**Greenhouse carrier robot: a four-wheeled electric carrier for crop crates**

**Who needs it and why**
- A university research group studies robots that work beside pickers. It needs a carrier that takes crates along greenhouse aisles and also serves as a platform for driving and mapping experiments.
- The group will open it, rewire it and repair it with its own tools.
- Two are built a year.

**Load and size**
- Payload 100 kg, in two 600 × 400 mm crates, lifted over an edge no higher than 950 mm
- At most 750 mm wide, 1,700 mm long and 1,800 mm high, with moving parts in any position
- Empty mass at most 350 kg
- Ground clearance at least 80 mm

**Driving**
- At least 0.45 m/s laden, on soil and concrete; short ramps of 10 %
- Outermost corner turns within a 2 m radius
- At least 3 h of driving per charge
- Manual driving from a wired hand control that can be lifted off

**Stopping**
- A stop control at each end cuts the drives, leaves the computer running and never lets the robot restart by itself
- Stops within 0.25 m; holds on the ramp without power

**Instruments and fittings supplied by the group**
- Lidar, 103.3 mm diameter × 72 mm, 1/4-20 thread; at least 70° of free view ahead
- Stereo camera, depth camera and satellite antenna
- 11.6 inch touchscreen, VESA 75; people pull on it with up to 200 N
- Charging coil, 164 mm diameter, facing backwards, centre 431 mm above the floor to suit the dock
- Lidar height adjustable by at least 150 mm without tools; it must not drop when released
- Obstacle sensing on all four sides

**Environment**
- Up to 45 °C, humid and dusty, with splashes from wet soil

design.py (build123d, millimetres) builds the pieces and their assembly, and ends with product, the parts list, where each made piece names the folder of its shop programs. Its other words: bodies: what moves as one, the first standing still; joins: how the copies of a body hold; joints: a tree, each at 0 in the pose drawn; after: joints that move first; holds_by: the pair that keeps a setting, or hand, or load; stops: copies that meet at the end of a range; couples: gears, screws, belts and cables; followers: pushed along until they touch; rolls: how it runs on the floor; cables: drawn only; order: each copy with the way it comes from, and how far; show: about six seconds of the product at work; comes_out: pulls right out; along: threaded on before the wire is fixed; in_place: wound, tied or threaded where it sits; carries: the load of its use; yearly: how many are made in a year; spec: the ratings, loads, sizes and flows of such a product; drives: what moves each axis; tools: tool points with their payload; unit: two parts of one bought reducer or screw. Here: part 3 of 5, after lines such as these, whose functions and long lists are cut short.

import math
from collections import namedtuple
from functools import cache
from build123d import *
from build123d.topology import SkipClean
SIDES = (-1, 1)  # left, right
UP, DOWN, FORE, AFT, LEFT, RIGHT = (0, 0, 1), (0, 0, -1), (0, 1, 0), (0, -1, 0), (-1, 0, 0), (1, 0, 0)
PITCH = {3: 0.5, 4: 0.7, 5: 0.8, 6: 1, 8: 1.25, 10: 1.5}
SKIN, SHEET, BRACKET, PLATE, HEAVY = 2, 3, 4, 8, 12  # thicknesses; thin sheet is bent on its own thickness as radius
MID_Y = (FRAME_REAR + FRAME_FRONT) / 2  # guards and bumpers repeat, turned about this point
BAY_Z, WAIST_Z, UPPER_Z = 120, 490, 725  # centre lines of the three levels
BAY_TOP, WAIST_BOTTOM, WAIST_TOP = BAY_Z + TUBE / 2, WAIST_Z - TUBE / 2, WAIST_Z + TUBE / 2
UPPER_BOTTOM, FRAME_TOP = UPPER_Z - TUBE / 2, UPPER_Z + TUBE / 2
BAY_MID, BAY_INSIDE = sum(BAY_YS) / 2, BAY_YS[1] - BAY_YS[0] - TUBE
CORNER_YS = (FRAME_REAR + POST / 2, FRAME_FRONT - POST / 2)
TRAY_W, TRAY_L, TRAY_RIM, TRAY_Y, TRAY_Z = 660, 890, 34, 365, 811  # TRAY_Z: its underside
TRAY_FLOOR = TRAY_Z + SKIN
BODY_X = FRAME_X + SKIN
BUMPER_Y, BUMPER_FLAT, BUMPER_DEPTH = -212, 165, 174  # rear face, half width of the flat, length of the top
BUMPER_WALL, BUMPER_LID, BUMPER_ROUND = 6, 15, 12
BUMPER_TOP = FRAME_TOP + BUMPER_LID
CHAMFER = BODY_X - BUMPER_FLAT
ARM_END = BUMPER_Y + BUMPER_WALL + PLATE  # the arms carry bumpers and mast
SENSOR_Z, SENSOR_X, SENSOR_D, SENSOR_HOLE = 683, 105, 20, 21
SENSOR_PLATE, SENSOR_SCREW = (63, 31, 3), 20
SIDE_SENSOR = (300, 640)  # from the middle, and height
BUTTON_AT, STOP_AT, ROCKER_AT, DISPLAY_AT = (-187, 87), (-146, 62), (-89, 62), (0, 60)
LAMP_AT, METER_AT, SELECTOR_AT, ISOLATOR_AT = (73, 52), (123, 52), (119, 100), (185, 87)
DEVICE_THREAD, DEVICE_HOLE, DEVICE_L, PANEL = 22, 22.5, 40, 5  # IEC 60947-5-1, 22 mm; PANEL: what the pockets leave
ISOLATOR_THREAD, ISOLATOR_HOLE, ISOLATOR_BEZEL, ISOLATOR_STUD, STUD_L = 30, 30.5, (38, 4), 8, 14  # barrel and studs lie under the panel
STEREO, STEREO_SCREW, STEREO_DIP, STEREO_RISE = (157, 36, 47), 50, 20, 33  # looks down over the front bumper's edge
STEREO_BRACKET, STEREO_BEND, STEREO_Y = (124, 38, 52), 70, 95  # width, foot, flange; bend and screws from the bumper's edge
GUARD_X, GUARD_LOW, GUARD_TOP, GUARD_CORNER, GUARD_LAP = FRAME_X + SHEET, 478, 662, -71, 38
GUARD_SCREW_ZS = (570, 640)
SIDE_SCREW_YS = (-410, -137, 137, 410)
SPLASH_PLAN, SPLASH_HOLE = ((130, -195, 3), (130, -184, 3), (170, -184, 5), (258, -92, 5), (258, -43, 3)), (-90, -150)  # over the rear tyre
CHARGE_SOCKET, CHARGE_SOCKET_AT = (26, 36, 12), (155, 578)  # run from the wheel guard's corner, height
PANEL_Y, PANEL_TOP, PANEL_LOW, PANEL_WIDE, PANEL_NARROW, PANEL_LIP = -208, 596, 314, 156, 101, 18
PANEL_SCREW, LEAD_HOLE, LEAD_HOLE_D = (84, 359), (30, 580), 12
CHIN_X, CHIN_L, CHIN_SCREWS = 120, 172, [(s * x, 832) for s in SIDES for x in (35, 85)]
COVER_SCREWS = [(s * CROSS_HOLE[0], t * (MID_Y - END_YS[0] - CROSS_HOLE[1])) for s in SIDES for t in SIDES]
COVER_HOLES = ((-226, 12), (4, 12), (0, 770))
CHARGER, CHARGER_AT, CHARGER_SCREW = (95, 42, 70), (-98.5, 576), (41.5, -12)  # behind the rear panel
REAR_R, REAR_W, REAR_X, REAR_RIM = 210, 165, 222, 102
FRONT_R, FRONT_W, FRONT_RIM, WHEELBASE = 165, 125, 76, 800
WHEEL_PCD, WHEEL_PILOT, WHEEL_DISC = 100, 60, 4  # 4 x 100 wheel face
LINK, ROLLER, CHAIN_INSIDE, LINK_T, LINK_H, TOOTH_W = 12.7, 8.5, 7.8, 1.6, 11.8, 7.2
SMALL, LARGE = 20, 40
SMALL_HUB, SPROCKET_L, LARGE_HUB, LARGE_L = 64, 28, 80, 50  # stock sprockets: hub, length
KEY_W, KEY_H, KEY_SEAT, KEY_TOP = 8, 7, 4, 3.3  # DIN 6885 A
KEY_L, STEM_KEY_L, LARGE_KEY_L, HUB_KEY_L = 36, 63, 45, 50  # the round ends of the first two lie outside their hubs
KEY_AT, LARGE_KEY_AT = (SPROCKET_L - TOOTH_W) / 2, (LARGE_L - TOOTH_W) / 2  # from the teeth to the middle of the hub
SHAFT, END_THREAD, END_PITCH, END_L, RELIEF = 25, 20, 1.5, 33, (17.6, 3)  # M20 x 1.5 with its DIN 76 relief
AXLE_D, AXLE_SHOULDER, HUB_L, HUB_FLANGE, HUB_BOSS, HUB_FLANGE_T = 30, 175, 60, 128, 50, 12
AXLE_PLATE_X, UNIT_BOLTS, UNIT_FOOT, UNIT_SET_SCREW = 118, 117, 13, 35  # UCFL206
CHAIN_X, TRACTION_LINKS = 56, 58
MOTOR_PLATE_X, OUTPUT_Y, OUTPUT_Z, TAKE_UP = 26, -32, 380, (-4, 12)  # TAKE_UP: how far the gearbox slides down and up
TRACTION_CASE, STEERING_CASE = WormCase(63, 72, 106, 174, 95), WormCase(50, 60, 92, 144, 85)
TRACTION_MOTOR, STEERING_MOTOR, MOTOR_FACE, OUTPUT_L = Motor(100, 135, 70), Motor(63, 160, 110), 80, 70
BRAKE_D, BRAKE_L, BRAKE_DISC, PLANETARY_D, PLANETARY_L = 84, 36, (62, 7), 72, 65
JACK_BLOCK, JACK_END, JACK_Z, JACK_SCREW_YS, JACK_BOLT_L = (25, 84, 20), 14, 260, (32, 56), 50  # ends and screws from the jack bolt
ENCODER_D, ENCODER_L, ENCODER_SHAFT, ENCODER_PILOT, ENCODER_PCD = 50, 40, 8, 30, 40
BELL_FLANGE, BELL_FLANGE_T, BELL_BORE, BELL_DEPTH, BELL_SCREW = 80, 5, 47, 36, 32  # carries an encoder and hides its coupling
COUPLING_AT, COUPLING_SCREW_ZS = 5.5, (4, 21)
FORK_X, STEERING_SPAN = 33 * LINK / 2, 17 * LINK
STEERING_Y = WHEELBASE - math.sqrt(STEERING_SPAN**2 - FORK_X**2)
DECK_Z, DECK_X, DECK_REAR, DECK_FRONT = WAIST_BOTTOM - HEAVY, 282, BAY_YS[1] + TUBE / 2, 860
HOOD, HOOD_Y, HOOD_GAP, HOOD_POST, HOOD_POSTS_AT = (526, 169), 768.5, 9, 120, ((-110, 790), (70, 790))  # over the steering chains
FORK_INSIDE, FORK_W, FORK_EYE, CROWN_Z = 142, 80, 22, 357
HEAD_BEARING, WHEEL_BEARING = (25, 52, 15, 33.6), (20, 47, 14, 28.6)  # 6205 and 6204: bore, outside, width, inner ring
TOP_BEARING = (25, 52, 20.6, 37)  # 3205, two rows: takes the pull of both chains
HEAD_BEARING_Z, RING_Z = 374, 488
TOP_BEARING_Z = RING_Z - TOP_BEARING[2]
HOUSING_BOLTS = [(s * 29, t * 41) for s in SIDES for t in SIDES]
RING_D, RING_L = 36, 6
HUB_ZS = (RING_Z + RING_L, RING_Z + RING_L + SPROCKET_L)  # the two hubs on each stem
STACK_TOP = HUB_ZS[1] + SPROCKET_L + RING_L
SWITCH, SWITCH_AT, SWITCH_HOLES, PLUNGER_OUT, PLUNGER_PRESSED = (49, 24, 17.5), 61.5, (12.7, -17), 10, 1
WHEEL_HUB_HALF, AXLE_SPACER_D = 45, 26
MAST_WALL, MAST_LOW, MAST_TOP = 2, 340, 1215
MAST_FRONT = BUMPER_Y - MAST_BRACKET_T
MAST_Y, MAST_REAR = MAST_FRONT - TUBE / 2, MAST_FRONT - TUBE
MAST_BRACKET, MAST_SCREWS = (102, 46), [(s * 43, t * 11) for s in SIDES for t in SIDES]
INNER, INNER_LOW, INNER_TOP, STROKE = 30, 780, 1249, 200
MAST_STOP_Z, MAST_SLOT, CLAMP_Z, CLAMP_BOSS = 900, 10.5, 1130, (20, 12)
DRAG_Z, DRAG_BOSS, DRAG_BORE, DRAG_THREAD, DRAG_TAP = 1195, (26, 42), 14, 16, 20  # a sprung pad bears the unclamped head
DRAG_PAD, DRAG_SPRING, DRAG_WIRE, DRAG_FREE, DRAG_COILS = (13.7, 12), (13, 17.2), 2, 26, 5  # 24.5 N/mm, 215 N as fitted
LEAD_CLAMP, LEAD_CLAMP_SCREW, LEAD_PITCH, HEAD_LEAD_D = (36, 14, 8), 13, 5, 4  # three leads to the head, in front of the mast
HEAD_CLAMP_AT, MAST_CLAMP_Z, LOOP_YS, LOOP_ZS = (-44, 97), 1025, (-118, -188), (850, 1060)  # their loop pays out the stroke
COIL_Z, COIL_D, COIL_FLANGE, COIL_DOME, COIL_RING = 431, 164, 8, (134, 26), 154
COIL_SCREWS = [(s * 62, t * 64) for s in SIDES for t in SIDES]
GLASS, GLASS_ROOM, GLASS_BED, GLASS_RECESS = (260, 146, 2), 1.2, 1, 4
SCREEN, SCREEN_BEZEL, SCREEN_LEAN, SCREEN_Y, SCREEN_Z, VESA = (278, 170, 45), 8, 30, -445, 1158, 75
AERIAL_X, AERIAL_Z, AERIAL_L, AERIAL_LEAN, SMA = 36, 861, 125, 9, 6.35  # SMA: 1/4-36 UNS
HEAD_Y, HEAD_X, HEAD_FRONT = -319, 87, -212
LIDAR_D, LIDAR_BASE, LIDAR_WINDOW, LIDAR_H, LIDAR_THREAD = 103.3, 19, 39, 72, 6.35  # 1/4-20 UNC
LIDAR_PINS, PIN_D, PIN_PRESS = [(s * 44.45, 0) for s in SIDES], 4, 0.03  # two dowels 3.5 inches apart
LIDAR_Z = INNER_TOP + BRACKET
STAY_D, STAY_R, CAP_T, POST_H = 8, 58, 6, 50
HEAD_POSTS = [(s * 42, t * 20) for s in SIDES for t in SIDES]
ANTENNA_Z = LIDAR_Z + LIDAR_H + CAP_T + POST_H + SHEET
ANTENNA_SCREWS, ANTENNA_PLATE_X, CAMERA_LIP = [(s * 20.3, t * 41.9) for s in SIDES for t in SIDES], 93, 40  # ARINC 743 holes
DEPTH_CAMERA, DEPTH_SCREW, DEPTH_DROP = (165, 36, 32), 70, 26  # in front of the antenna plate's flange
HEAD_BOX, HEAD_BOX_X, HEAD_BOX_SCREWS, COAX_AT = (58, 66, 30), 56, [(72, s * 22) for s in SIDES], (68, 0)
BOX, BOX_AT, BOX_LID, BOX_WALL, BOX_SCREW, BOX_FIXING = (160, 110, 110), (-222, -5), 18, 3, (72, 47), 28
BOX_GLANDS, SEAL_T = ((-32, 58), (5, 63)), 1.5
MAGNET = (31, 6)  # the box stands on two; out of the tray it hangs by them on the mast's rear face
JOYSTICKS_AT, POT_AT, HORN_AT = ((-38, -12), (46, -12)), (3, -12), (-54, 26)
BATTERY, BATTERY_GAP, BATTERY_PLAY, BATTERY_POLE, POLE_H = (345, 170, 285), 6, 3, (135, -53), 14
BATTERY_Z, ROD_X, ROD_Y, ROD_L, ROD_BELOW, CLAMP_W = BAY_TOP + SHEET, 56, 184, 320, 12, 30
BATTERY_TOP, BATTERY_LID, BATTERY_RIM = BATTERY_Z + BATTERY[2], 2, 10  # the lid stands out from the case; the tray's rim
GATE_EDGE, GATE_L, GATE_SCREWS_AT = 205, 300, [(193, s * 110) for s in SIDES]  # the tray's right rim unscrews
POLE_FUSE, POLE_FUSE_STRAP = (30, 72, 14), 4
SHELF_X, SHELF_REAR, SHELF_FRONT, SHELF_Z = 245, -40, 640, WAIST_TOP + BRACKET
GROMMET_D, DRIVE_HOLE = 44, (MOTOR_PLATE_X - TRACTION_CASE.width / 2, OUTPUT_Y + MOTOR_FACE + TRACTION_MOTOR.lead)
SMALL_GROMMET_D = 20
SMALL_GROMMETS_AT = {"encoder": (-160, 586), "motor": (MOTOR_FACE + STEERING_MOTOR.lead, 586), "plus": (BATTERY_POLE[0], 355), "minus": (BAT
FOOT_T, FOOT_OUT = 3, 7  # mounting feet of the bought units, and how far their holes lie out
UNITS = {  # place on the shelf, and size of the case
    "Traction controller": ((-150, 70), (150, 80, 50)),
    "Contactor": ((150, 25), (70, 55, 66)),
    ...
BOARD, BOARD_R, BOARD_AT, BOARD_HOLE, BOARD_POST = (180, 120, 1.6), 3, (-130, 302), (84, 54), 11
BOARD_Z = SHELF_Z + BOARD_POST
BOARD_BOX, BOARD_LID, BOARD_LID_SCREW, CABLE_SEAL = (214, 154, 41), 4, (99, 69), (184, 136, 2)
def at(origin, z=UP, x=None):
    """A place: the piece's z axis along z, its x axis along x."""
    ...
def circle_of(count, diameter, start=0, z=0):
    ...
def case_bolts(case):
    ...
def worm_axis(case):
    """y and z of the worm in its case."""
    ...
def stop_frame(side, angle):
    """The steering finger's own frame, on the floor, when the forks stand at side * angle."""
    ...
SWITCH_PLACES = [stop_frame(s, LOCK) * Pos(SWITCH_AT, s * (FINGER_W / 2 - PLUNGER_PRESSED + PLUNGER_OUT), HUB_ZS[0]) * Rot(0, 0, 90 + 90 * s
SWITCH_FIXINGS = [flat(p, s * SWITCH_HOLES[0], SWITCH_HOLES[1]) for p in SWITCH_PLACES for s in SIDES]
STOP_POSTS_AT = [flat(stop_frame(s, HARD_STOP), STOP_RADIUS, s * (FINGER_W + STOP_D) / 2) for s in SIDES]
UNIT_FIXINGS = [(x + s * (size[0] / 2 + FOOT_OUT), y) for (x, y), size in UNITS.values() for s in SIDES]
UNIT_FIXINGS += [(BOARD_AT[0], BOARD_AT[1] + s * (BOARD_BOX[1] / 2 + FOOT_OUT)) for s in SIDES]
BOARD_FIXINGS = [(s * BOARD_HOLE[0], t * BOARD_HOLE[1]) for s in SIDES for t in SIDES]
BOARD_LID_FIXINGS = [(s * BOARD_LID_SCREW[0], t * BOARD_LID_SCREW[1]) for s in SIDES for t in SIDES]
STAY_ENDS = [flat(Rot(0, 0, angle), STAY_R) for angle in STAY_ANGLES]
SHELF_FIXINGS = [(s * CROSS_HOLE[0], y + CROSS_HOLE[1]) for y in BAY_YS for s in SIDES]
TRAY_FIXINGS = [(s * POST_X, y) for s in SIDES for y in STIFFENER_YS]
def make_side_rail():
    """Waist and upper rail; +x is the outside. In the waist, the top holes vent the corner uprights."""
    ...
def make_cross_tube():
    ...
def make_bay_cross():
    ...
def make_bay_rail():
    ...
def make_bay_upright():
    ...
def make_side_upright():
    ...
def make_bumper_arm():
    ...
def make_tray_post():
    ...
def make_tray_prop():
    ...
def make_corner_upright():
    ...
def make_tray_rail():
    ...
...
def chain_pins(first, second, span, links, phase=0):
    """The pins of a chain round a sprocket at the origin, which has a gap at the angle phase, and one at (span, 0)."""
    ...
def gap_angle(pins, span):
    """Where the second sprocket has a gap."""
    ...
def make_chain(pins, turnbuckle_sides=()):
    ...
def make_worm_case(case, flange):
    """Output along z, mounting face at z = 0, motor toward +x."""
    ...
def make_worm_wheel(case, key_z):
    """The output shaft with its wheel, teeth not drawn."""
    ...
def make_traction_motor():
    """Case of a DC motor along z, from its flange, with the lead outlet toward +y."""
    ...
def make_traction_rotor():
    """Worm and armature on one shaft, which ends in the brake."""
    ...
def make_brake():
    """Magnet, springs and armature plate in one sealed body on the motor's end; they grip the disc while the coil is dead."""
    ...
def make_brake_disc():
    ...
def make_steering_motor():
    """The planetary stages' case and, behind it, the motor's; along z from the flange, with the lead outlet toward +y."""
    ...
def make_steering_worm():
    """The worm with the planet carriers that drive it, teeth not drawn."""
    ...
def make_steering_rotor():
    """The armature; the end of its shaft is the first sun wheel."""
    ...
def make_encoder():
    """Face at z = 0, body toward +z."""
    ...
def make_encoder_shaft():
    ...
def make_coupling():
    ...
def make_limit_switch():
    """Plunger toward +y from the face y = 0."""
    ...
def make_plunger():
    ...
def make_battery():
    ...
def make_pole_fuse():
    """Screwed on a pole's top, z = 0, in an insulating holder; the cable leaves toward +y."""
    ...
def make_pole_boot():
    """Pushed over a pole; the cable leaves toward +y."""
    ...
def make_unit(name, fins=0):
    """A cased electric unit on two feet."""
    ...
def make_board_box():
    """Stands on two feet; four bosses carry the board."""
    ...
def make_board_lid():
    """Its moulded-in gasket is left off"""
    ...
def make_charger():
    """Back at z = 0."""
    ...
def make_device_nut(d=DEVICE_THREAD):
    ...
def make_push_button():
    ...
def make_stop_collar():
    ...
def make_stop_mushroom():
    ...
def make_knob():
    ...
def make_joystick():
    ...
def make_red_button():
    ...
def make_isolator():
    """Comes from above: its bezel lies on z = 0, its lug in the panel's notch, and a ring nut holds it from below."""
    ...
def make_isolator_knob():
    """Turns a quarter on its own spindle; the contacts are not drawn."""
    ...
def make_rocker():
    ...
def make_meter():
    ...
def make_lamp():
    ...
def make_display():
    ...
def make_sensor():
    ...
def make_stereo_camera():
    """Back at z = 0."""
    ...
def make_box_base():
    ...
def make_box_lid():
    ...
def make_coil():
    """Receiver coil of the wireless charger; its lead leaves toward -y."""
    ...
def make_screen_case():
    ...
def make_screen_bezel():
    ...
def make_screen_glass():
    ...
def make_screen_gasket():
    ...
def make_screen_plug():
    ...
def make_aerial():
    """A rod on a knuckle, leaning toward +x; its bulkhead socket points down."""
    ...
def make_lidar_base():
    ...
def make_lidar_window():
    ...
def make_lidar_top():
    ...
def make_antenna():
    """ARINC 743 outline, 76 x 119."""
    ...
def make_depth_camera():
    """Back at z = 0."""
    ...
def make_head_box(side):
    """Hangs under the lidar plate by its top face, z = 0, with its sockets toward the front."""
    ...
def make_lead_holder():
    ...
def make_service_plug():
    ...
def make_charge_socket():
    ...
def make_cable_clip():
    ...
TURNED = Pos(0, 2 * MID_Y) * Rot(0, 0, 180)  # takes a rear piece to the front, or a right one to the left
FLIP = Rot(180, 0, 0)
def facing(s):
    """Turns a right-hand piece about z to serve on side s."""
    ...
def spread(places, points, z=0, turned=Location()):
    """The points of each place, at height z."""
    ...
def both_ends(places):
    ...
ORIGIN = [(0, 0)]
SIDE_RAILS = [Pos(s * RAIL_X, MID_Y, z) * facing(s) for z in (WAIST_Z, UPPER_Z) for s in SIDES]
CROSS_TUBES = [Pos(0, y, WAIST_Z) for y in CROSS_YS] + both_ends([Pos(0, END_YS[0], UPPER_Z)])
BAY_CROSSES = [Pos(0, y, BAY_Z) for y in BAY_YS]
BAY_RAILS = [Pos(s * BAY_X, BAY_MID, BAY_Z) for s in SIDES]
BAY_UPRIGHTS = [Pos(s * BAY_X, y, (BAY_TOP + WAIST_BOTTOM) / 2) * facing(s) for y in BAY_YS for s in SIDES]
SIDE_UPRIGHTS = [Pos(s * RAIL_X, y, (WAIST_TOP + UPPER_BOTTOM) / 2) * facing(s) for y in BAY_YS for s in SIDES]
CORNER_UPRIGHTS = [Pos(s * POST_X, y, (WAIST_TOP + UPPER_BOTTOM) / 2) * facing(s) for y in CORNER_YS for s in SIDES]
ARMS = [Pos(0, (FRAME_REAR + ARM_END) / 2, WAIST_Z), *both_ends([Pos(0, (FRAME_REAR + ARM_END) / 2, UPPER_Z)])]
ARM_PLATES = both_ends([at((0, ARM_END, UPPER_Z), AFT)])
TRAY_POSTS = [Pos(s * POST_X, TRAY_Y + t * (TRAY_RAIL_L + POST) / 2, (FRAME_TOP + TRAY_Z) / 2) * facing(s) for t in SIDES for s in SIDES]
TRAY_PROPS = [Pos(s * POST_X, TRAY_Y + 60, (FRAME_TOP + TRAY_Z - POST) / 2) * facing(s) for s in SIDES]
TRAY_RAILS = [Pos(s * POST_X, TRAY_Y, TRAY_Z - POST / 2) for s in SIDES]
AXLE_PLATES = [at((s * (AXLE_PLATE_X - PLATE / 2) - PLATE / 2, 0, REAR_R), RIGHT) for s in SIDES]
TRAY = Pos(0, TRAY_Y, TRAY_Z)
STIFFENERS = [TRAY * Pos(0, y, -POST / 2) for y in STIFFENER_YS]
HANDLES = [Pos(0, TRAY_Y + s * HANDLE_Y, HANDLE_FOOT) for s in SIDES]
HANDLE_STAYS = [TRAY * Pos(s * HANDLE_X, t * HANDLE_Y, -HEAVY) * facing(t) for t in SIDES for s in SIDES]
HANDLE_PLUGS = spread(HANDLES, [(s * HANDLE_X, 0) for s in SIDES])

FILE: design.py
TRAY_SCREWS = spread([TRAY], TRAY_FIXINGS, SKIN)
HAND_BOX = Pos(*BOX_AT, TRAY_FLOOR + MAGNET[1])
BOX_TOP = HAND_BOX * Pos(0, 0, BOX[2])
BOX_SEALS = spread([HAND_BOX], [(s * BOX_FIXING, 0) for s in SIDES], BOX_WALL)
BOX_SCREWS = spread(BOX_SEALS, ORIGIN, SEAL_T)
MAGNETS = spread(BOX_SEALS, ORIGIN, -BOX_WALL - MAGNET[1])
LID_SCREWS = spread([BOX_TOP], [(s * BOX_SCREW[0], t * BOX_SCREW[1]) for s in SIDES for t in SIDES], -6)
GLANDS = [HAND_BOX * at((x, -BOX[1] / 2, z), AFT) for x, z in BOX_GLANDS]
JOYSTICKS = spread([BOX_TOP], JOYSTICKS_AT)
BOX_NUTS = spread([BOX_TOP], [*JOYSTICKS_AT, POT_AT, HORN_AT], -BOX_WALL, FLIP)

SIDE_GUARDS = [p * at((BODY_X, MID_Y, FRAME_TOP), LEFT, AFT) for p in (TURNED, Location())]
LEFT_GUARDS = both_ends([at((-GUARD_X, GUARD_CORNER, GUARD_LOW), (1, 1, 0), (-1, 1, 0))])
RIGHT_GUARDS = both_ends([at((GUARD_X, GUARD_CORNER, GUARD_LOW), (-1, 1, 0), (1, 1, 0))])
GUARD_SCREWS = [at((s * GUARD_X, y, z), (s, 0, 0)) for s in SIDES for y in CORNER_YS for z in GUARD_SCREW_ZS]
SIDE_SCREWS = [at((s * BODY_X, MID_Y + y, z), (s, 0, 0)) for s in SIDES for y in SIDE_SCREW_YS for z in (WAIST_Z, UPPER_Z)]
PANEL_SCREWS = [at((s * PANEL_SCREW[0], PANEL_Y, PANEL_SCREW[1]), AFT) for s in SIDES]
CHARGER_SCREWS = [at((CHARGER_AT[0] + s * CHARGER_SCREW[0], PANEL_Y, CHARGER_AT[1] + CHARGER_SCREW[1]), AFT) for s in SIDES]
COVER_FIXINGS = spread([Pos(0, MID_Y, FRAME_TOP)], COVER_SCREWS, SKIN)
PANEL_EDGE = Vector(PANEL_WIDE - PANEL_NARROW, 0, PANEL_TOP - PANEL_LOW)
LEAD_HOLDER = at(Vector(PANEL_NARROW, PANEL_Y + 13, PANEL_LOW) + PANEL_EDGE * 0.53, (PANEL_EDGE.Z, 0, -PANEL_EDGE.X), PANEL_EDGE) * Pos(0, 0, 2 * SKIN)
SERVICE_PLUG = RIGHT_GUARDS[0] * Pos(-122, GUARD_LOW - 592) * FLIP * Rot(0, 0, 8)
CHARGE_SOCKET_PLACE = LEFT_GUARDS[0] * Pos(-CHARGE_SOCKET_AT[0], CHARGE_SOCKET_AT[1] - GUARD_LOW) * FLIP
CHIN_FIXINGS = [at((x, y, DECK_Z - SHEET), DOWN) for x, y in CHIN_SCREWS]

CONSOLE = Pos(0, BUMPER_Y, BUMPER_TOP)
BUMPER_LIDS = both_ends([Pos(0, BUMPER_Y, FRAME_TOP)])
FACES = both_ends([at((0, BUMPER_Y, FRAME_TOP), FORE, LEFT)])
CHEEKS = both_ends([at((-BUMPER_FLAT, BUMPER_Y, FRAME_TOP), (1, 1, 0), (-1, 1, 0)),
                    at((BUMPER_FLAT, BUMPER_Y, FRAME_TOP), (1, -1, 0), (1, 1, 0)) * Pos(0, 0, -BUMPER_WALL)])
BUMPER_WASHERS = spread(BUMPER_LIDS, BUMPER_BOLTS, BUMPER_LID)
BUMPER_SCREWS = spread(BUMPER_WASHERS, ORIGIN, WASHERS[6][2])
NOSE_WASHERS = spread([TURNED * at((0, BUMPER_Y, UPPER_Z), AFT)], MAST_SCREWS)
NOSE_SCREWS = spread(NOSE_WASHERS, ORIGIN, WASHERS[6][2])
SENSOR_PLATES = both_ends([at((s * SENSOR_X, BUMPER_Y, SENSOR_Z), AFT) for s in SIDES]
                          + [at((s * (BUMPER_FLAT + CHAMFER / 2), BUMPER_Y + CHAMFER / 2, SENSOR_Z), (s, -1, 0), (1, s, 0)) for s in SIDES])
SENSOR_PLATES += [at((s * BODY_X, MID_Y + t * SIDE_SENSOR[0], SIDE_SENSOR[1]), (s, 0, 0)) for s in SIDES for t in SIDES]
SENSORS = spread(SENSOR_PLATES, ORIGIN, SENSOR_PLATE[2])
SENSOR_SCREWS = spread(SENSORS, [(s * SENSOR_SCREW, 0) for s in SIDES])
SIDE_SENSOR_NUTS = spread(SENSOR_SCREWS[16:], ORIGIN, -SENSOR_PLATE[2] - SKIN, FLIP)
STOP_BUTTONS = both_ends([CONSOLE * Pos(*STOP_AT)])
CONSOLE_NUTS = spread([CONSOLE * Pos(*BUTTON_AT), CONSOLE * Pos(*SELECTOR_AT), *STOP_BUTTONS], ORIGIN, -PANEL, FLIP)
ISOLATOR = CONSOLE * Pos(*ISOLATOR_AT)
STEREO_FOOT = TURNED * CONSOLE * Pos(0, STEREO_BEND)
STEREO_CAMERA = STEREO_FOOT * STEREO_SEAT
STEREO_SCREWS = spread([STEREO_CAMERA], [(s * STEREO_SCREW, 0) for s in SIDES], -SHEET, FLIP)
STEREO_BOLTS = spread([STEREO_FOOT], [(s * STEREO_SCREW, STEREO_Y - STEREO_BEND) for s in SIDES], SHEET)
STEREO_WASHERS = spread(STEREO_BOLTS, ORIGIN, -SHEET - BUMPER_LID, FLIP)
STEREO_NUTS = spread(STEREO_WASHERS, ORIGIN, WASHERS[4][2])

# The axle's keyways point up; the chain sets the small sprocket's angle
AXLE = at((0, 0, REAR_R), RIGHT, UP)
ON_AXLE = [at((0, 0, REAR_R), (s, 0, 0), UP) for s in SIDES]
BEARING_UNITS = [p * Pos(0, 0, AXLE_PLATE_X) * Rot(0, 0, 90) for p in ON_AXLE]
UNIT_BOLT_PLACES = spread(BEARING_UNITS, [(s * UNIT_BOLTS / 2, 0) for s in SIDES], UNIT_FOOT)
UNIT_NUTS = spread(UNIT_BOLT_PLACES, ORIGIN, -UNIT_FOOT - PLATE, FLIP)
INSERTS = spread(ON_AXLE, ORIGIN, AXLE_PLATE_X)
INSERT_SCREWS = [p * at((-AXLE_D / 2 - 6, 0, UNIT_SET_SCREW), LEFT) for p in INSERTS]
HUBS = spread(ON_AXLE, ORIGIN, AXLE_SHOULDER)
HUB_KEYS = [p * at((SHAFT / 2 - KEY_SEAT, 0, HUB_L / 2), RIGHT, UP) for p in HUBS]
REAR_WHEELS = spread(ON_AXLE, ORIGIN, REAR_X)
WHEEL_BOLTS = spread(REAR_WHEELS, circle_of(4, WHEEL_PCD, 45), WHEEL_DISC / 2)

TRACTION_WAY = Vector(0, OUTPUT_Y, OUTPUT_Z - REAR_R)
TRACTION_CHAIN = at((CHAIN_X, 0, REAR_R), RIGHT, tuple(TRACTION_WAY))
TRACTION_PINS = chain_pins(LARGE, SMALL, TRACTION_WAY.length, TRACTION_LINKS, math.degrees(math.atan2(OUTPUT_Y, TRACTION_WAY.Z)))
STEERING_WAY = Vector(FORK_X, STEERING_Y - WHEELBASE)
TEETH_ZS = [z + SPROCKET_L - TOOTH_W / 2 for z in HUB_ZS]
STEERING_CHAIN = at((-FORK_X, WHEELBASE, TEETH_ZS[0]), UP, tuple(STEERING_WAY))
STEERING_PINS = chain_pins(SMALL, SMALL, STEERING_SPAN, SMALL + round(2 * STEERING_SPAN / LINK), -math.degrees(math.atan2(STEERING_WAY.Y, FORK_X)))
LINK_CHAIN = Pos(-FORK_X, WHEELBASE, TEETH_ZS[1])
LINK_PINS = chain_pins(SMALL, SMALL, 2 * FORK_X, SMALL + round(4 * FORK_X / LINK))
AXLE_SPROCKET = AXLE * Pos(0, 0, CHAIN_X)
SPROCKETS = [TRACTION_CHAIN * Pos(TRACTION_WAY.length, 0) * Rot(0, 0, gap_angle(TRACTION_PINS, TRACTION_WAY.length) + 90),
             STEERING_CHAIN * Pos(STEERING_SPAN, 0) * Rot(0, 0, gap_angle(STEERING_PINS, STEERING_SPAN) + 90) * FLIP,
             Pos(-FORK_X, WHEELBASE, TEETH_ZS[0]) * FLIP, *(Pos(s * FORK_X, WHEELBASE, TEETH_ZS[1]) * FLIP for s in SIDES)]
KEYS = [p * at((SHAFT / 2 - KEY_SEAT, 0, KEY_AT), RIGHT, UP) for p in SPROCKETS[:2]]
AXLE_KEY = AXLE_SPROCKET * at((AXLE_D / 2 - KEY_SEAT, 0, LARGE_KEY_AT), RIGHT, UP)
SPROCKET_SCREWS = [p * at((bore / 2 - KEY_SEAT + KEY_H + 10, 0, KEY_AT + 3), RIGHT) for p, bore in ((SPROCKETS[0], SHAFT), (SPROCKETS[1], SHAFT), (AXLE_SPROCKET, AXLE_D))]

CASES = [at((MOTOR_PLATE_X, OUTPUT_Y, OUTPUT_Z), RIGHT), Pos(0, STEERING_Y, DECK_Z)]  # traction, steering
OUTPUTS = [SPROCKETS[0] * Pos(0, 0, MOTOR_PLATE_X - CHAIN_X), SPROCKETS[1] * FLIP * Pos(0, 0, DECK_Z - TEETH_ZS[0])]
MOTORS = [p * at((MOTOR_FACE, *worm_axis(case)), RIGHT, way) for p, case, way in zip(CASES, (TRACTION_CASE, STEERING_CASE), (DOWN, UP))]
BRAKE = MOTORS[0] * Pos(0, 0, TRACTION_MOTOR.length)
CASE_WASHERS = spread(CASES[:1], case_bolts(TRACTION_CASE), HEAVY) + spread(CASES[1:], case_bolts(STEERING_CASE), HEAVY)
CASE_SCREWS = spread(CASE_WASHERS, ORIGIN, WASHERS[8][2])  # the traction box's have hexagon heads: a spanner reaches them behind the sprocket
JACK = Pos(MOTOR_PLATE_X - JACK_BLOCK[0] / 2, OUTPUT_Y, JACK_Z)
JACK_SCREWS = [JACK * at((-JACK_BLOCK[0] / 2, y, 0), LEFT) for y in JACK_SCREW_YS]
JACK_BOLT = JACK * Pos(0, 0, OUTPUT_Z + TRACTION_CASE.half - TRACTION_CASE.height - JACK_BOLT_L - JACK_Z) * FLIP
WORM_ENDS = [p * at((-case.half, *worm_axis(case)), LEFT, DOWN) for p, case in zip(CASES, (TRACTION_CASE, STEERING_CASE))]
BELL_SCREWS = spread(WORM_ENDS, [(s * BELL_SCREW, 0) for s in SIDES], BELL_FLANGE_T)
ENCODERS = spread(WORM_ENDS, ORIGIN, BELL_DEPTH + SHEET)
ENCODER_SCREWS = spread(WORM_ENDS, circle_of(3, ENCODER_PCD, 90), BELL_DEPTH, FLIP)
COUPLINGS = spread(WORM_ENDS, ORIGIN, COUPLING_AT)
COUPLING_SCREWS = [p * at((0, ENCODER_SHAFT / 2 + 5, z), FORE) for p in COUPLINGS for z in COUPLING_SCREW_ZS]

STEMS = [Pos(s * FORK_X, WHEELBASE) for s in SIDES]
HEAD_BEARINGS, TOP_BEARINGS = spread(STEMS, ORIGIN, HEAD_BEARING_Z), spread(STEMS, ORIGIN, TOP_BEARING_Z)
STEM_RINGS = spread(STEMS, ORIGIN, RING_Z) + spread(STEMS, ORIGIN, STACK_TOP - RING_L)
STEM_KEYS = [p * at((SHAFT / 2 - KEY_SEAT, 0, HUB_ZS[1]), RIGHT, UP) for p in STEMS]
HOUSING_WASHERS = spread(STEMS, HOUSING_BOLTS, WAIST_BOTTOM)
HOUSING_SCREWS = spread(HOUSING_WASHERS, ORIGIN, WASHERS[8][2])
HOOD_POSTS = [Pos(*p, WAIST_BOTTOM) for p in HOOD_POSTS_AT]
END_WASHERS = spread(HUBS, ORIGIN, HUB_L) + spread(STEMS, ORIGIN, STACK_TOP)
END_NUTS = spread(END_WASHERS, ORIGIN, WASHERS[20][2])
FRONT_WHEELS = [at((s * FORK_X, WHEELBASE, FRONT_R), RIGHT) for s in SIDES]
WHEEL_SIDES = [at((s * FORK_X, WHEELBASE, FRONT_R), (t, 0, 0)) for s in SIDES for t in SIDES]
WHEEL_BEARINGS = spread(WHEEL_SIDES, ORIGIN, WHEEL_HUB_HALF - WHEEL_BEARING[2])
WHEEL_SPACERS = spread(WHEEL_SIDES, ORIGIN, WHEEL_HUB_HALF)
FORK_LEGS = [at((s * FORK_X + t * FORK_INSIDE / 2, WHEELBASE, FRONT_R), (t, 0, 0), (0, t, 0)) for s in SIDES for t in SIDES]
FORK_SCREWS = spread(WHEEL_SIDES, ORIGIN, FORK_INSIDE / 2 + PLATE)
SWITCH_SPACERS = [Pos(*p, WAIST_BOTTOM) for p in SWITCH_FIXINGS]
SWITCH_SCREWS = [Pos(*p, HUB_ZS[0] + SWITCH[2]) for p in SWITCH_FIXINGS]
PLUNGERS = [p * at((0, 0, SWITCH[2] / 2), FORE) for p in SWITCH_PLACES]

BATTERIES = [Pos(0, BAY_MID + s * (BATTERY[1] + BATTERY_GAP) / 2, BATTERY_Z) * facing(-s) for s in SIDES]
POLE_FEET = spread(BATTERIES, [(s * BATTERY_POLE[0], BATTERY_POLE[1]) for s in SIDES], BATTERY[2])  # minus and plus of each
POLE_BOOTS, MAIN_FUSE = [POLE_FEET[0], *POLE_FEET[2:]], POLE_FEET[1] * Pos(0, 0, POLE_H)
GATE_SCREWS = spread([Pos(0, BAY_MID)], GATE_SCREWS_AT, BATTERY_Z + SHEET)
ROD_FEET = [Pos(ROD_X, BAY_MID + s * ROD_Y, BATTERY_Z) for s in SIDES]
ROD_NUTS = ROD_FEET + spread(ROD_FEET, ORIGIN, -SHEET, FLIP)
CLAMP_NUTS = spread(ROD_FEET, ORIGIN, BATTERY[2] + SHEET + PLATE)
SHELF_SCREWS = [Pos(*p, SHELF_Z) for p in SHELF_FIXINGS]
SMALL_GROMMETS = [Pos(*p, WAIST_TOP) for p in SMALL_GROMMETS_AT.values()]
UNIT_SCREWS = [Pos(*p, SHELF_Z + FOOT_T) for p in UNIT_FIXINGS]
BOARD_CASE = Pos(*BOARD_AT, SHELF_Z)
BOARD_LID_SCREWS = spread([BOARD_CASE], BOARD_LID_FIXINGS, BOARD_BOX[2] + BOARD_LID)
BOARD_SCREWS = spread([BOARD_CASE], BOARD_FIXINGS, BOARD_POST + BOARD[2])
ON_SHELF = {name: Pos(*place, SHELF_Z) for name, (place, _) in UNITS.items()}

MAST_LUGS = [at((0, BUMPER_Y, UPPER_Z), AFT), at((0, PANEL_Y, COIL_Z), AFT)]
MAST_FIXINGS = spread([at((0, MAST_FRONT, z), AFT) for z in (UPPER_Z, COIL_Z)], MAST_SCREWS)
COIL = at((0, MAST_REAR - BRACKET, COIL_Z), AFT)
COIL_FIXINGS = spread([COIL], COIL_SCREWS, COIL_FLANGE)
COIL_LID_SCREWS = spread([COIL], circle_of(8, COIL_RING, 22.5), COIL_FLANGE)
SCREEN_PLATE = at((0, SCREEN_Y, SCREEN_Z), SCREEN_NORMAL)
SCREEN_BACK = SCREEN_PLATE * Pos(0, 0, BRACKET)
SCREEN_PLUG = SCREEN_BACK * at((SCREEN[0] / 2 - 2, 62, 18), RIGHT)
VESA_SCREWS = spread([SCREEN_PLATE], VESA_HOLES, 0, FLIP)
AERIAL_TABS = [Pos(s * (AERIAL_X - 4), MAST_Y, AERIAL_Z) * FLIP for s in SIDES]
AERIALS = [Pos(s * (AERIAL_X - 4), MAST_Y, AERIAL_Z) * Rot(0, 0, turned) for s, turned in zip(SIDES, (75, 0))]
HEAD = Pos(0, HEAD_Y)
STAY_SCREWS = spread([HEAD], STAY_ENDS, INNER_TOP, FLIP) + spread([HEAD], STAY_ENDS, LIDAR_Z + LIDAR_H + CAP_T)
ANTENNA_POSTS = spread([HEAD], HEAD_POSTS, LIDAR_Z + LIDAR_H + CAP_T)
ANTENNA_POST_SCREWS = spread([HEAD], HEAD_POSTS, ANTENNA_Z)
ANTENNA_FIXINGS = spread([HEAD], ANTENNA_SCREWS, ANTENNA_Z + 6)
DEPTH_SCREWS = [at((s * DEPTH_SCREW, HEAD_FRONT - SHEET, ANTENNA_Z - DEPTH_DROP), AFT) for s in SIDES]
HEAD_BOXES = [HEAD * Pos(s * HEAD_BOX_X, 0, INNER_TOP) for s in SIDES]
HEAD_BOX_FIXINGS = spread([HEAD], [(s * x, y) for s in SIDES for x, y in HEAD_BOX_SCREWS], LIDAR_Z)
MAST_STOP = at((INNER / 2, MAST_Y, MAST_STOP_Z), RIGHT)
DRAG = at((0, MAST_Y + INNER / 2, DRAG_Z), FORE)
LEAD_CLAMPS = [at((0, MAST_FRONT, MAST_CLAMP_Z), FORE), HEAD * Pos(*HEAD_CLAMP_AT, INNER_TOP) * FLIP]
LEAD_CLAMP_SCREWS = spread(LEAD_CLAMPS, [(s * LEAD_CLAMP_SCREW, 0) for s in SIDES], LEAD_CLAMP[2])

# Rivet nuts, each with the piece that it grips
across = lambda place: int(place.position.X > 0)
M5_RIVETS = ([(p * Pos(0, 0, -SKIN), f"Side rail-{1 + across(p) + 2 * (p.position.Z > UPPER_BOTTOM)}") for p in SIDE_SCREWS]
             + [(p * Pos(0, 0, -SHEET), f"Corner upright-{1 + across(p) + 2 * (p.position.Y > MID_Y)}") for p in GUARD_SCREWS])
M6_RIVETS = ([(p * Pos(0, 0, -SKIN), f"Tray rail-{1 + across(p)}") for p in TRAY_SCREWS]
             + [(p * Pos(0, 0, -BRACKET), f"Cross tube-{2 + (p.position.Y > MID_Y)}") for p in SHELF_SCREWS]
             + [(p * Pos(0, 0, -SKIN), f"Cross tube-{4 + (p.position.Y > MID_Y)}") for p in COVER_FIXINGS]
             + [(p * Pos(0, 0, -BUMPER_LID), f"Side rail-{3 + across(p)}") for p in BUMPER_WASHERS]
             + [(p * Pos(0, 0, -SHEET), "Battery floor-1") for p in GATE_SCREWS] + [(MAST_STOP, "Inner mast-1")])

if __name__ == "__main__":
    def placed(piece, places):
        return [place * piece for place in places]

    assembly = Compound(children=[
        *placed(make_side_rail(), SIDE_RAILS),  # Side rail
        *placed(make_cross_tube(), CROSS_TUBES),  # Cross tube
        *placed(make_bay_cross(), BAY_CROSSES),  # Bay cross
        *placed(make_bay_rail(), BAY_RAILS),  # Bay rail
        *placed(make_bay_upright(), BAY_UPRIGHTS),  # Bay upright
        *placed(make_side_upright(), SIDE_UPRIGHTS),  # Side upright
        *placed(make_corner_upright(), CORNER_UPRIGHTS),  # Corner upright
        *placed(make_bumper_arm(), ARMS),  # Bumper arm
        *placed(make_arm_plate(), ARM_PLATES),  # Arm plate
        at((0, ARM_END, COIL_Z), AFT) * make_tail_plate(),  # Tail plate-1
        Pos(0, 0, WAIST_TOP) * make_splash_plate(),  # Splash plate-1
        Pos(*SPLASH_HOLE, WAIST_TOP) * make_grommet(SMALL_GROMMET_D, SKIN),  # Splash grommet-1
        *placed(make_tray_post(), TRAY_POSTS),  # Tray post
        *placed(make_tray_prop(), TRAY_PROPS),  # Tray prop
        *placed(make_tray_rail(), TRAY_RAILS),  # Tray rail
        *placed(make_axle_plate(), AXLE_PLATES),  # Axle plate
        CASES[0] * make_motor_plate(),  # Motor plate-1
        Pos(0, WHEELBASE, DECK_Z) * make_steering_deck(),  # Steering deck-1
        *placed(make_stop_post(), [Pos(*p, WAIST_BOTTOM) for p in STOP_POSTS_AT]),  # Stop post
        Pos(0, BAY_MID, BAY_TOP) * make_battery_floor(),  # Battery floor-1
        *placed(make_rivet_nut(5), [p for p, _ in M5_RIVETS]),  # Rivet nut M5
        *placed(make_rivet_nut(6), [p for p, _ in M6_RIVETS]),  # Rivet nut M6

        TRAY * make_tray(),  # Tray-1
        *placed(make_tray_stiffener(), STIFFENERS),  # Tray stiffener
        *placed(make_handle(), HANDLES),  # Handle
        *placed(make_handle_stay(), HANDLE_STAYS),  # Handle stay
        *placed(make_handle_plug(), HANDLE_PLUGS),  # Handle plug
        *placed(make_button_screw(6, 12), TRAY_SCREWS),  # Tray screw
        at((47, TRAY_Y + TRAY_L / 2 - SKIN, TRAY_Z + 21), AFT) * make_cable_clip(),  # Cable clip-1
        HAND_BOX * make_box_base(),  # Hand box-1
        BOX_TOP * Pos(0, 0, -BOX_LID) * make_box_lid(),  # Hand box lid-1
        *placed(ring(10, 4.1, SEAL_T), BOX_SEALS),  # Sealing washer
        *placed(make_button_screw(4, 10), BOX_SCREWS),  # Box screw
        *placed(make_magnet(), MAGNETS),  # Box magnet
        *placed(make_cap_screw(4, 20), LID_SCREWS),  # Lid screw
        *placed(make_gland(), GLANDS),  # Gland
        *placed(make_thin_nut(16, 22, 5), spread(GLANDS, ORIGIN, -BOX_WALL, FLIP)),  # Gland nut
        *placed(make_joystick(), JOYSTICKS),  # Joystick
        BOX_TOP * Pos(*POT_AT) * make_knob(),  # Speed potentiometer-1
        BOX_TOP * Pos(*HORN_AT) * make_red_button(),  # Enable button-1
        *placed(make_device_nut(), BOX_NUTS + CONSOLE_NUTS),  # Panel nut

        *placed(make_side_guard(), SIDE_GUARDS),  # Side guard
        *placed(make_left_wheel_guard(), LEFT_GUARDS),  # Left wheel guard
        *placed(make_right_wheel_guard(), RIGHT_GUARDS),  # Right wheel guard
        at((0, PANEL_Y, COIL_Z), FORE, LEFT) * make_rear_panel(),  # Rear panel-1
        at((0, 2 * MID_Y - PANEL_Y, DECK_Z), AFT) * make_front_panel(),  # Front panel-1
        Pos(0, MID_Y, FRAME_TOP) * make_top_cover(),  # Top cover-1
        *placed(make_grommet(GROMMET_D, SKIN), [Pos(*p, FRAME_TOP) for p in COVER_HOLES]),  # Cover grommet
        *placed(make_button_screw(6, 12), COVER_FIXINGS),  # Cover screw
        *placed(make_grommet(LEAD_HOLE_D, SKIN), [at((s * LEAD_HOLE[0], PANEL_Y, LEAD_HOLE[1]), FORE) for s in SIDES]),  # Lead grommet
        LEAD_HOLDER * make_lead_holder(),  # Lead holder-1
        SERVICE_PLUG * make_service_plug(),  # Service plug-1
        CHARGE_SOCKET_PLACE * make_charge_socket(),  # Charge socket-1
        *placed(make_button_screw(5, 12), GUARD_SCREWS),  # Guard screw
        *placed(make_button_screw(5, 12), SIDE_SCREWS),  # Side screw
        *placed(make_button_screw(5, 10), PANEL_SCREWS),  # Panel screw
        *placed(make_button_screw(6, 12), CHIN_FIXINGS),  # Chin screw
        at((CHARGER_AT[0], PANEL_Y + SKIN, CHARGER_AT[1]), FORE, LEFT) * make_charger(),  # Charger-1
        *placed(make_button_screw(5, 10), CHARGER_SCREWS),  # Charger screw

        BUMPER_LIDS[0] * make_console_top(),  # Console top-1
        BUMPER_LIDS[1] * make_front_top(),  # Front top-1
        *placed(make_bumper_face(), FACES),  # Bumper face
        *placed(make_bumper_cheek(), CHEEKS),  # Bumper cheek
        *placed(make_washer(6), BUMPER_WASHERS),  # Bumper washer
        *placed(make_cap_screw(6, 30), BUMPER_SCREWS),  # Bumper screw
        *placed(make_washer(6), NOSE_WASHERS),  # Nose washer
        *placed(make_button_screw(6, 16), NOSE_SCREWS),  # Nose screw
        *placed(make_sensor_plate(), SENSOR_PLATES),  # Sensor plate
        *placed(make_sensor(), SENSORS),  # Ultrasonic sensor
        *placed(make_button_screw(3, 10), SENSOR_SCREWS),  # Sensor screw
        *placed(make_nut(3), SIDE_SENSOR_NUTS),  # Sensor nut
        CONSOLE * Pos(*BUTTON_AT) * make_push_button(),  # Start button-1
        *placed(make_stop_collar(), STOP_BUTTONS),  # Stop switch
        *placed(make_stop_mushroom(), STOP_BUTTONS),  # Stop mushroom
        CONSOLE * Pos(*ROCKER_AT) * make_rocker(),  # Double rocker-1
        CONSOLE * Pos(*DISPLAY_AT) * make_display(),  # Status display-1
        CONSOLE * Pos(*LAMP_AT) * make_lamp(),  # Lamp-1
        CONSOLE * Pos(*METER_AT) * make_meter(),  # Battery meter-1
        CONSOLE * Pos(*SELECTOR_AT) * make_knob(),  # Mode selector-1
        ISOLATOR * make_isolator(),  # Isolator-1
        ISOLATOR * make_isolator_knob(),  # Isolator knob-1
        ISOLATOR * Pos(0, 0, -PANEL) * FLIP * make_device_nut(ISOLATOR_THREAD),  # Isolator nut-1
        STEREO_FOOT * make_stereo_bracket(),  # Stereo bracket-1
        STEREO_CAMERA * make_stereo_camera(),  # Stereo camera-1
        *placed(make_washer(4), STEREO_WASHERS),  # Stereo washer
        *placed(make_button_screw(4, 10), STEREO_SCREWS),  # Stereo screw
        *placed(make_cap_screw(4, 25), STEREO_BOLTS),  # Stereo bolt
        *placed(make_nut(4), STEREO_NUTS),  # Stereo nut

        AXLE * make_rear_axle(),  # Rear axle-1
        *placed(make_bearing_unit(), BEARING_UNITS),  # Axle bearing
        *placed(make_bearing_insert(), INSERTS),  # Axle bearing insert
        *placed(make_hex_bolt(14, 40), UNIT_BOLT_PLACES),  # Bearing bolt
        *placed(make_nut(14), UNIT_NUTS),  # Bearing nut

        *placed(make_set_screw(6, 6), INSERT_SCREWS),  # Insert set screw
        *placed(make_rear_hub(), HUBS),  # Rear hub
        *placed(make_key(HUB_KEY_L), HUB_KEYS),  # Hub key
        *placed(make_washer(20), END_WASHERS),  # End washer
        *placed(make_nut(20), END_NUTS),  # End nut
        *placed(make_rear_rim(), REAR_WHEELS),  # Rear rim
        *placed(make_rear_tyre(), REAR_WHEELS),  # Rear tyre
        *placed(make_hex_bolt(10, 16), WHEEL_BOLTS),  # Wheel bolt
        AXLE_SPROCKET * make_sprocket(LARGE, AXLE_D, LARGE_HUB, LARGE_L),  # Axle sprocket-1
        AXLE_KEY * make_key(LARGE_KEY_L),  # Axle key-1
        *placed(make_sprocket(SMALL, SHAFT, SMALL_HUB, SPROCKET_L), SPROCKETS),  # Sprocket
        *placed(make_key(KEY_L), KEYS),  # Key
        *placed(make_set_screw(6, 10), SPROCKET_SCREWS),  # Sprocket set screw
        TRACTION_CHAIN * make_chain(TRACTION_PINS),  # Traction chain-1
        STEERING_CHAIN * make_chain(STEERING_PINS, [-1]),  # Steering chain-1
        LINK_CHAIN * make_chain(LINK_PINS, SIDES),  # Link chain-1

        CASES[0] * make_worm_case(TRACTION_CASE, TRACTION_MOTOR.d),  # Traction gearbox-1
        OUTPUTS[0] * make_worm_wheel(TRACTION_CASE, CHAIN_X + KEY_AT - MOTOR_PLATE_X),  # Traction output-1
        MOTORS[0] * make_traction_motor(),  # Traction motor-1
        MOTORS[0] * make_traction_rotor(),  # Traction rotor-1
        BRAKE * make_brake(),  # Traction brake-1
        BRAKE * Pos(0, 0, 0.2) * make_brake_disc(),  # Brake disc-1
        CASES[1] * make_worm_case(STEERING_CASE, PLANETARY_D),  # Steering gearbox-1
        OUTPUTS[1] * make_worm_wheel(STEERING_CASE, TEETH_ZS[0] - KEY_AT - DECK_Z),  # Steering output-1
        MOTORS[1] * make_steering_worm(),  # Steering worm-1
        MOTORS[1] * make_steering_motor(),  # Steering motor-1
        MOTORS[1] * make_steering_rotor(),  # Steering rotor-1
        *placed(make_washer(8), CASE_WASHERS),  # Gearbox washer
        *placed(make_hex_bolt(8, 25), CASE_SCREWS[:4]),  # Gearbox bolt
        *placed(make_cap_screw(8, 25), CASE_SCREWS[4:]),  # Gearbox screw
        JACK * make_jack_block(),  # Jack block-1
        *placed(make_cap_screw(8, 35), JACK_SCREWS),  # Jack block screw
        JACK_BOLT * make_hex_bolt(8, JACK_BOLT_L),  # Jack bolt-1
        JACK * Pos(0, 0, -JACK_BLOCK[2] / 2) * FLIP * make_nut(8, False),  # Jack nut-1
        *placed(make_encoder_bell(), WORM_ENDS),  # Encoder bell
        *placed(make_encoder(), ENCODERS),  # Encoder
        *placed(make_encoder_shaft(), ENCODERS),  # Encoder shaft
        *placed(make_button_screw(3, 8), ENCODER_SCREWS),  # Encoder screw
        *placed(make_cap_screw(5, 16), BELL_SCREWS),  # Bell screw
        *placed(make_coupling(), COUPLINGS),  # Coupling
        *placed(make_set_screw(4, 5), COUPLING_SCREWS),  # Coupling set screw

        *placed(make_head_housing(), spread(STEMS, ORIGIN, DECK_Z)),  # Head housing
        *placed(make_washer(8), HOUSING_WASHERS),  # Housing washer
        *placed(make_cap_screw(8, 25), HOUSING_SCREWS),  # Housing screw
        *placed(make_outer_ring(HEAD_BEARING), HEAD_BEARINGS),  # Head bearing outer
        *placed(make_inner_ring(HEAD_BEARING), HEAD_BEARINGS),  # Head bearing inner
        *placed(make_outer_ring(TOP_BEARING), TOP_BEARINGS),  # Top bearing outer
        *placed(make_inner_ring(TOP_BEARING), TOP_BEARINGS),  # Top bearing inner
        *placed(make_stem_spacer(), spread(STEMS, ORIGIN, HEAD_BEARING_Z + HEAD_BEARING[2])),  # Stem spacer
        *placed(make_stem_ring(), STEM_RINGS),  # Stem ring
        *placed(make_key(STEM_KEY_L), STEM_KEYS),  # Stem key
        *placed(make_fork_stem(), spread(STEMS, ORIGIN, CROWN_Z)),  # Fork stem
        *placed(make_fork_crown(), spread(STEMS, ORIGIN, CROWN_Z - HEAVY)),  # Fork crown
        *placed(make_fork_leg(), FORK_LEGS),  # Fork leg
        stop_frame(1, 0) * Pos(0, 0, HUB_ZS[0]) * make_steering_finger(),  # Steering finger-1
        *placed(make_limit_switch(), SWITCH_PLACES),  # Limit switch
        *placed(make_plunger(), PLUNGERS),  # Switch plunger
        *placed(make_switch_spacer(), SWITCH_SPACERS),  # Switch spacer
        *placed(make_cap_screw(4, 50), SWITCH_SCREWS),  # Switch screw
        *placed(make_hex_spacer(5, HOOD_POST, 8), HOOD_POSTS),  # Hood spacer
        Pos(0, HOOD_Y, WAIST_BOTTOM + HOOD_POST + SKIN) * FLIP * make_chain_hood(),  # Chain hood-1
        *placed(make_button_screw(5, 10), spread(HOOD_POSTS, ORIGIN, HOOD_POST + SKIN)),  # Hood screw
        *placed(make_front_axle(), FRONT_WHEELS),  # Front axle
        *placed(make_outer_ring(WHEEL_BEARING), WHEEL_BEARINGS),  # Wheel bearing outer
        *placed(make_inner_ring(WHEEL_BEARING), WHEEL_BEARINGS),  # Wheel bearing inner
        *placed(make_wheel_spacer(), WHEEL_SPACERS),  # Wheel spacer
        *placed(make_hex_bolt(10, 25), FORK_SCREWS),  # Fork bolt
        *placed(make_front_rim(), FRONT_WHEELS),  # Front rim
        *placed(make_front_tyre(), FRONT_WHEELS),  # Front tyre

        *placed(make_battery(), BATTERIES),  # Battery
        *placed(make_pole_boot(), POLE_BOOTS),  # Pole boot
        MAIN_FUSE * make_pole_fuse(),  # Main fuse-1
        MAIN_FUSE * Pos(0, 0, POLE_FUSE_STRAP) * make_cap_screw(8, 16),  # Pole screw-1
        Pos(0, BAY_MID, BATTERY_Z) * make_battery_gate(),  # Battery gate-1
        *placed(make_button_screw(6, 16), GATE_SCREWS),  # Gate screw
        Pos(ROD_X, BAY_MID, BATTERY_TOP) * make_battery_pad(),  # Battery pad-1
        Pos(ROD_X, BAY_MID, BATTERY_TOP + SHEET) * make_battery_clamp(),  # Battery clamp-1
        *placed(make_battery_rod(), spread(ROD_FEET, ORIGIN, ROD_L - ROD_BELOW)),  # Battery rod
        *placed(make_nut(6, False), ROD_NUTS),  # Rod nut
        *placed(make_wing_nut(), CLAMP_NUTS),  # Clamp nut
        Pos(0, 0, WAIST_TOP) * make_electronics_shelf(),  # Electronics shelf-1
        *placed(make_button_screw(6, 16), SHELF_SCREWS),  # Shelf screw
        Pos(*DRIVE_HOLE, WAIST_TOP) * make_grommet(GROMMET_D, BRACKET),  # Grommet-1
        *placed(make_grommet(SMALL_GROMMET_D, BRACKET), SMALL_GROMMETS),  # Small grommet
        ON_SHELF["Traction controller"] * make_unit("Traction controller", 6),  # Traction controller-1
        *placed(make_unit("Contactor"), [ON_SHELF["Contactor"], ON_SHELF["Second contactor"]]),  # Contactor
        ON_SHELF["Safety relay"] * make_unit("Safety relay"),  # Safety relay-1
        ON_SHELF["Precharge resistor"] * make_unit("Precharge resistor"),  # Precharge resistor-1
        ON_SHELF["Steering fuse"] * make_unit("Steering fuse"),  # Steering fuse-1
        ON_SHELF["Fuse box"] * make_unit("Fuse box"),  # Fuse box-1
        ON_SHELF["Converter"] * make_unit("Converter", 3),  # Converter-1
        ON_SHELF["Encoder card"] * make_unit("Encoder card"),  # Encoder card-1
        ON_SHELF["Computer"] * make_unit("Computer", 8),  # Computer-1
        ON_SHELF["Router"] * make_unit("Router"),  # Router-1
        ON_SHELF["Steering driver"] * make_unit("Steering driver", 3),  # Steering driver-1
        *placed(make_button_screw(4, 8), UNIT_SCREWS),  # Unit screw
        BOARD_CASE * make_board_box(),  # Board box-1
        Pos(*BOARD_AT, BOARD_Z) * make_interface_board(),  # Interface board-1
        *placed(make_button_screw(3, 6), BOARD_SCREWS),  # Board screw
        BOARD_CASE * Pos(0, 0, BOARD_BOX[2]) * make_board_lid(),  # Board box lid-1
        BOARD_CASE * Pos(0, 0, BOARD_BOX[2] + BOARD_LID) * make_cable_seal(),  # Cable seal-1
        *placed(make_button_screw(4, 12), BOARD_LID_SCREWS),  # Board lid screw

        Pos(0, MAST_Y, MAST_MID) * make_mast(),  # Mast-1
        MAST_LUGS[0] * make_mast_bracket(),  # Mast bracket-1
        MAST_LUGS[1] * make_mast_foot(),  # Mast foot-1
        *placed(make_cap_screw(6, 20), MAST_FIXINGS),  # Mast screw
        at((0, MAST_REAR, COIL_Z), AFT) * make_coil_plate(),  # Coil plate-1
        COIL * make_coil(),  # Charging coil-1
        *placed(make_button_screw(5, 20), COIL_FIXINGS),  # Coil screw
        *placed(make_nut(5), spread(COIL_FIXINGS, ORIGIN, -COIL_FLANGE - BRACKET, FLIP)),  # Coil nut
        *placed(make_button_screw(3, 6), COIL_LID_SCREWS),  # Coil lid screw
        Pos(0, SCREEN_Y, SCREEN_Z) * make_screen_arm(),  # Screen arm-1
        SCREEN_PLATE * make_screen_plate(),  # Screen plate-1
        SCREEN_BACK * make_screen_case(),  # Screen case-1
        SCREEN_BACK * Pos(0, 0, SCREEN[2] - SCREEN_BEZEL) * make_screen_bezel(),  # Screen bezel-1
        SCREEN_BACK * Pos(0, 0, SCREEN[2] - GLASS_RECESS) * make_screen_gasket(),  # Screen gasket-1
        SCREEN_BACK * Pos(0, 0, SCREEN[2] - GLASS_RECESS + GLASS_BED) * make_screen_glass(),  # Screen glass-1
        SCREEN_PLUG * make_screen_plug(),  # Screen plug-1
        *placed(make_button_screw(4, 12), VESA_SCREWS),  # Screen screw
        *placed(make_aerial_tab(), AERIAL_TABS),  # Aerial tab
        *placed(make_aerial(), AERIALS),  # Aerial
        *placed(make_thin_nut(SMA, 8, 2), spread(AERIALS, ORIGIN, -SHEET, FLIP)),  # Aerial nut
        at((0, MAST_FRONT, DRAG_Z), FORE) * make_drag_boss(),  # Drag boss-1
        DRAG * make_drag_pad(),  # Drag pad-1
        DRAG * Pos(0, 0, DRAG_PAD[1]) * make_drag_spring(),  # Drag spring-1
        DRAG * Pos(0, 0, DRAG_PAD[1] + DRAG_SPRING[1] + 16) * make_set_screw(DRAG_THREAD, 16),  # Drag screw-1
        Pos(0, MAST_Y, MAST_TOP) * make_mast_bush(),  # Mast bush-1
        at((0, MAST_FRONT, CLAMP_Z), FORE) * make_clamp_boss(),  # Clamp boss-1
        at((0, MAST_Y + INNER / 2, CLAMP_Z), FORE) * make_star_knob(),  # Star knob-1
        Pos(0, MAST_Y, INNER_MID) * make_inner_mast(),  # Inner mast-1
        MAST_STOP * make_cap_screw(6, 12),  # Mast stop screw-1
        Pos(0, MAST_Y, INNER_LOW) * make_mast_shoe(),  # Mast shoe-1
        *placed(make_lead_clamp(), LEAD_CLAMPS),  # Lead clamp
        *placed(make_button_screw(4, 12), LEAD_CLAMP_SCREWS),  # Lead clamp screw
        HEAD * Pos(0, 0, INNER_TOP) * make_lidar_plate(),  # Lidar plate-1
        *placed(make_dowel(), spread([HEAD], LIDAR_PINS, INNER_TOP)),  # Lidar dowel
        HEAD * Pos(0, 0, LIDAR_Z) * make_lidar_base(),  # Lidar base-1
        HEAD * Pos(0, 0, LIDAR_Z + LIDAR_BASE) * make_lidar_window(),  # Lidar window-1
        HEAD * Pos(0, 0, LIDAR_Z + LIDAR_BASE + LIDAR_WINDOW) * make_lidar_top(),  # Lidar top-1
        HEAD * Pos(0, 0, INNER_TOP) * FLIP * make_cap_screw(LIDAR_THREAD, 12.7),  # Lidar screw-1
        *placed(make_lidar_stay(), spread([HEAD], STAY_ENDS, LIDAR_Z + LIDAR_H / 2)),  # Lidar stay
        *placed(make_button_screw(4, 12), STAY_SCREWS),  # Stay screw
        HEAD * Pos(0, 0, LIDAR_Z + LIDAR_H) * make_lidar_cap(),  # Lidar cap-1
        *placed(make_hex_spacer(4, POST_H, 5), ANTENNA_POSTS),  # Antenna spacer
        HEAD * Pos(0, 0, ANTENNA_Z) * Rot(0, 180, 0) * make_antenna_plate(),  # Antenna plate-1
        *placed(make_button_screw(4, 10), ANTENNA_POST_SCREWS),  # Antenna plate screw
        HEAD * Pos(0, 0, ANTENNA_Z) * make_antenna(),  # Satellite antenna-1
        *placed(make_button_screw(4, 16), ANTENNA_FIXINGS),  # Antenna screw
        *placed(make_nut(4), spread([HEAD], ANTENNA_SCREWS, ANTENNA_Z - SHEET, FLIP)),  # Antenna nut
        at((0, HEAD_FRONT, ANTENNA_Z - DEPTH_DROP), FORE, LEFT) * make_depth_camera(),  # Depth camera-1
        *placed(make_button_screw(4, 10), DEPTH_SCREWS),  # Depth camera screw
        HEAD_BOXES[0] * make_head_box(-1),  # Lidar interface-1
        HEAD_BOXES[1] * make_head_box(1),  # Satellite receiver-1
        *placed(make_cap_screw(4, 12), HEAD_BOX_FIXINGS),  # Head box screw
    ])


# ======================================================================== the product
BLUE, YELLOW, WHITE, BLACK = "#0c3cb4 paint", "#e6d210 plastic", "#eceeea paint", "#141414 plastic"
STEEL, ZINC, ALLOY = "mild steel S235", "zinc steel", "aluminium 5052-H32"


def made(name, material=STEEL, finish=BLUE, **more):
    return {name: {"folder": name.lower().replace(" ", "_"), "material": material, "finish": finish, **more}}


def standard(size, *names):
    return {name: {"bought": size, **({"finish": "stainless steel"} if size.startswith(("ISO7380", "ISO4762")) else {})} for name in names}


def unit(text, finish, material, grams, *threads):
    return {"bought": text, "finish": finish, "material": material, "grams": grams, **({"threads": list(threads)} if threads else {})}


def thread(d, start, way, length, male=False, pitch=None):
    start = Vector(*start)
    return {"male": male, "d": d, "pitch": pitch or PITCH[d], "from": tuple(start), "to": tuple(start + Vector(way) * length)}


def tapped(d, length, mouths, way=UP):
    return [thread(d, mouth, way, length) for mouth in mouths]


def hex_spacer(d, length, stud):
    return unit(f"hex spacer M{d} x {length}, male-female", "stainless steel", "stainless steel 304", round(0.006 * (d + 3) ** 2 * length),
                thread(d, (0, 0, 0), DOWN, stud, True), thread(d, (0, 0, length), DOWN, min(2.5 * d, length - 2)))
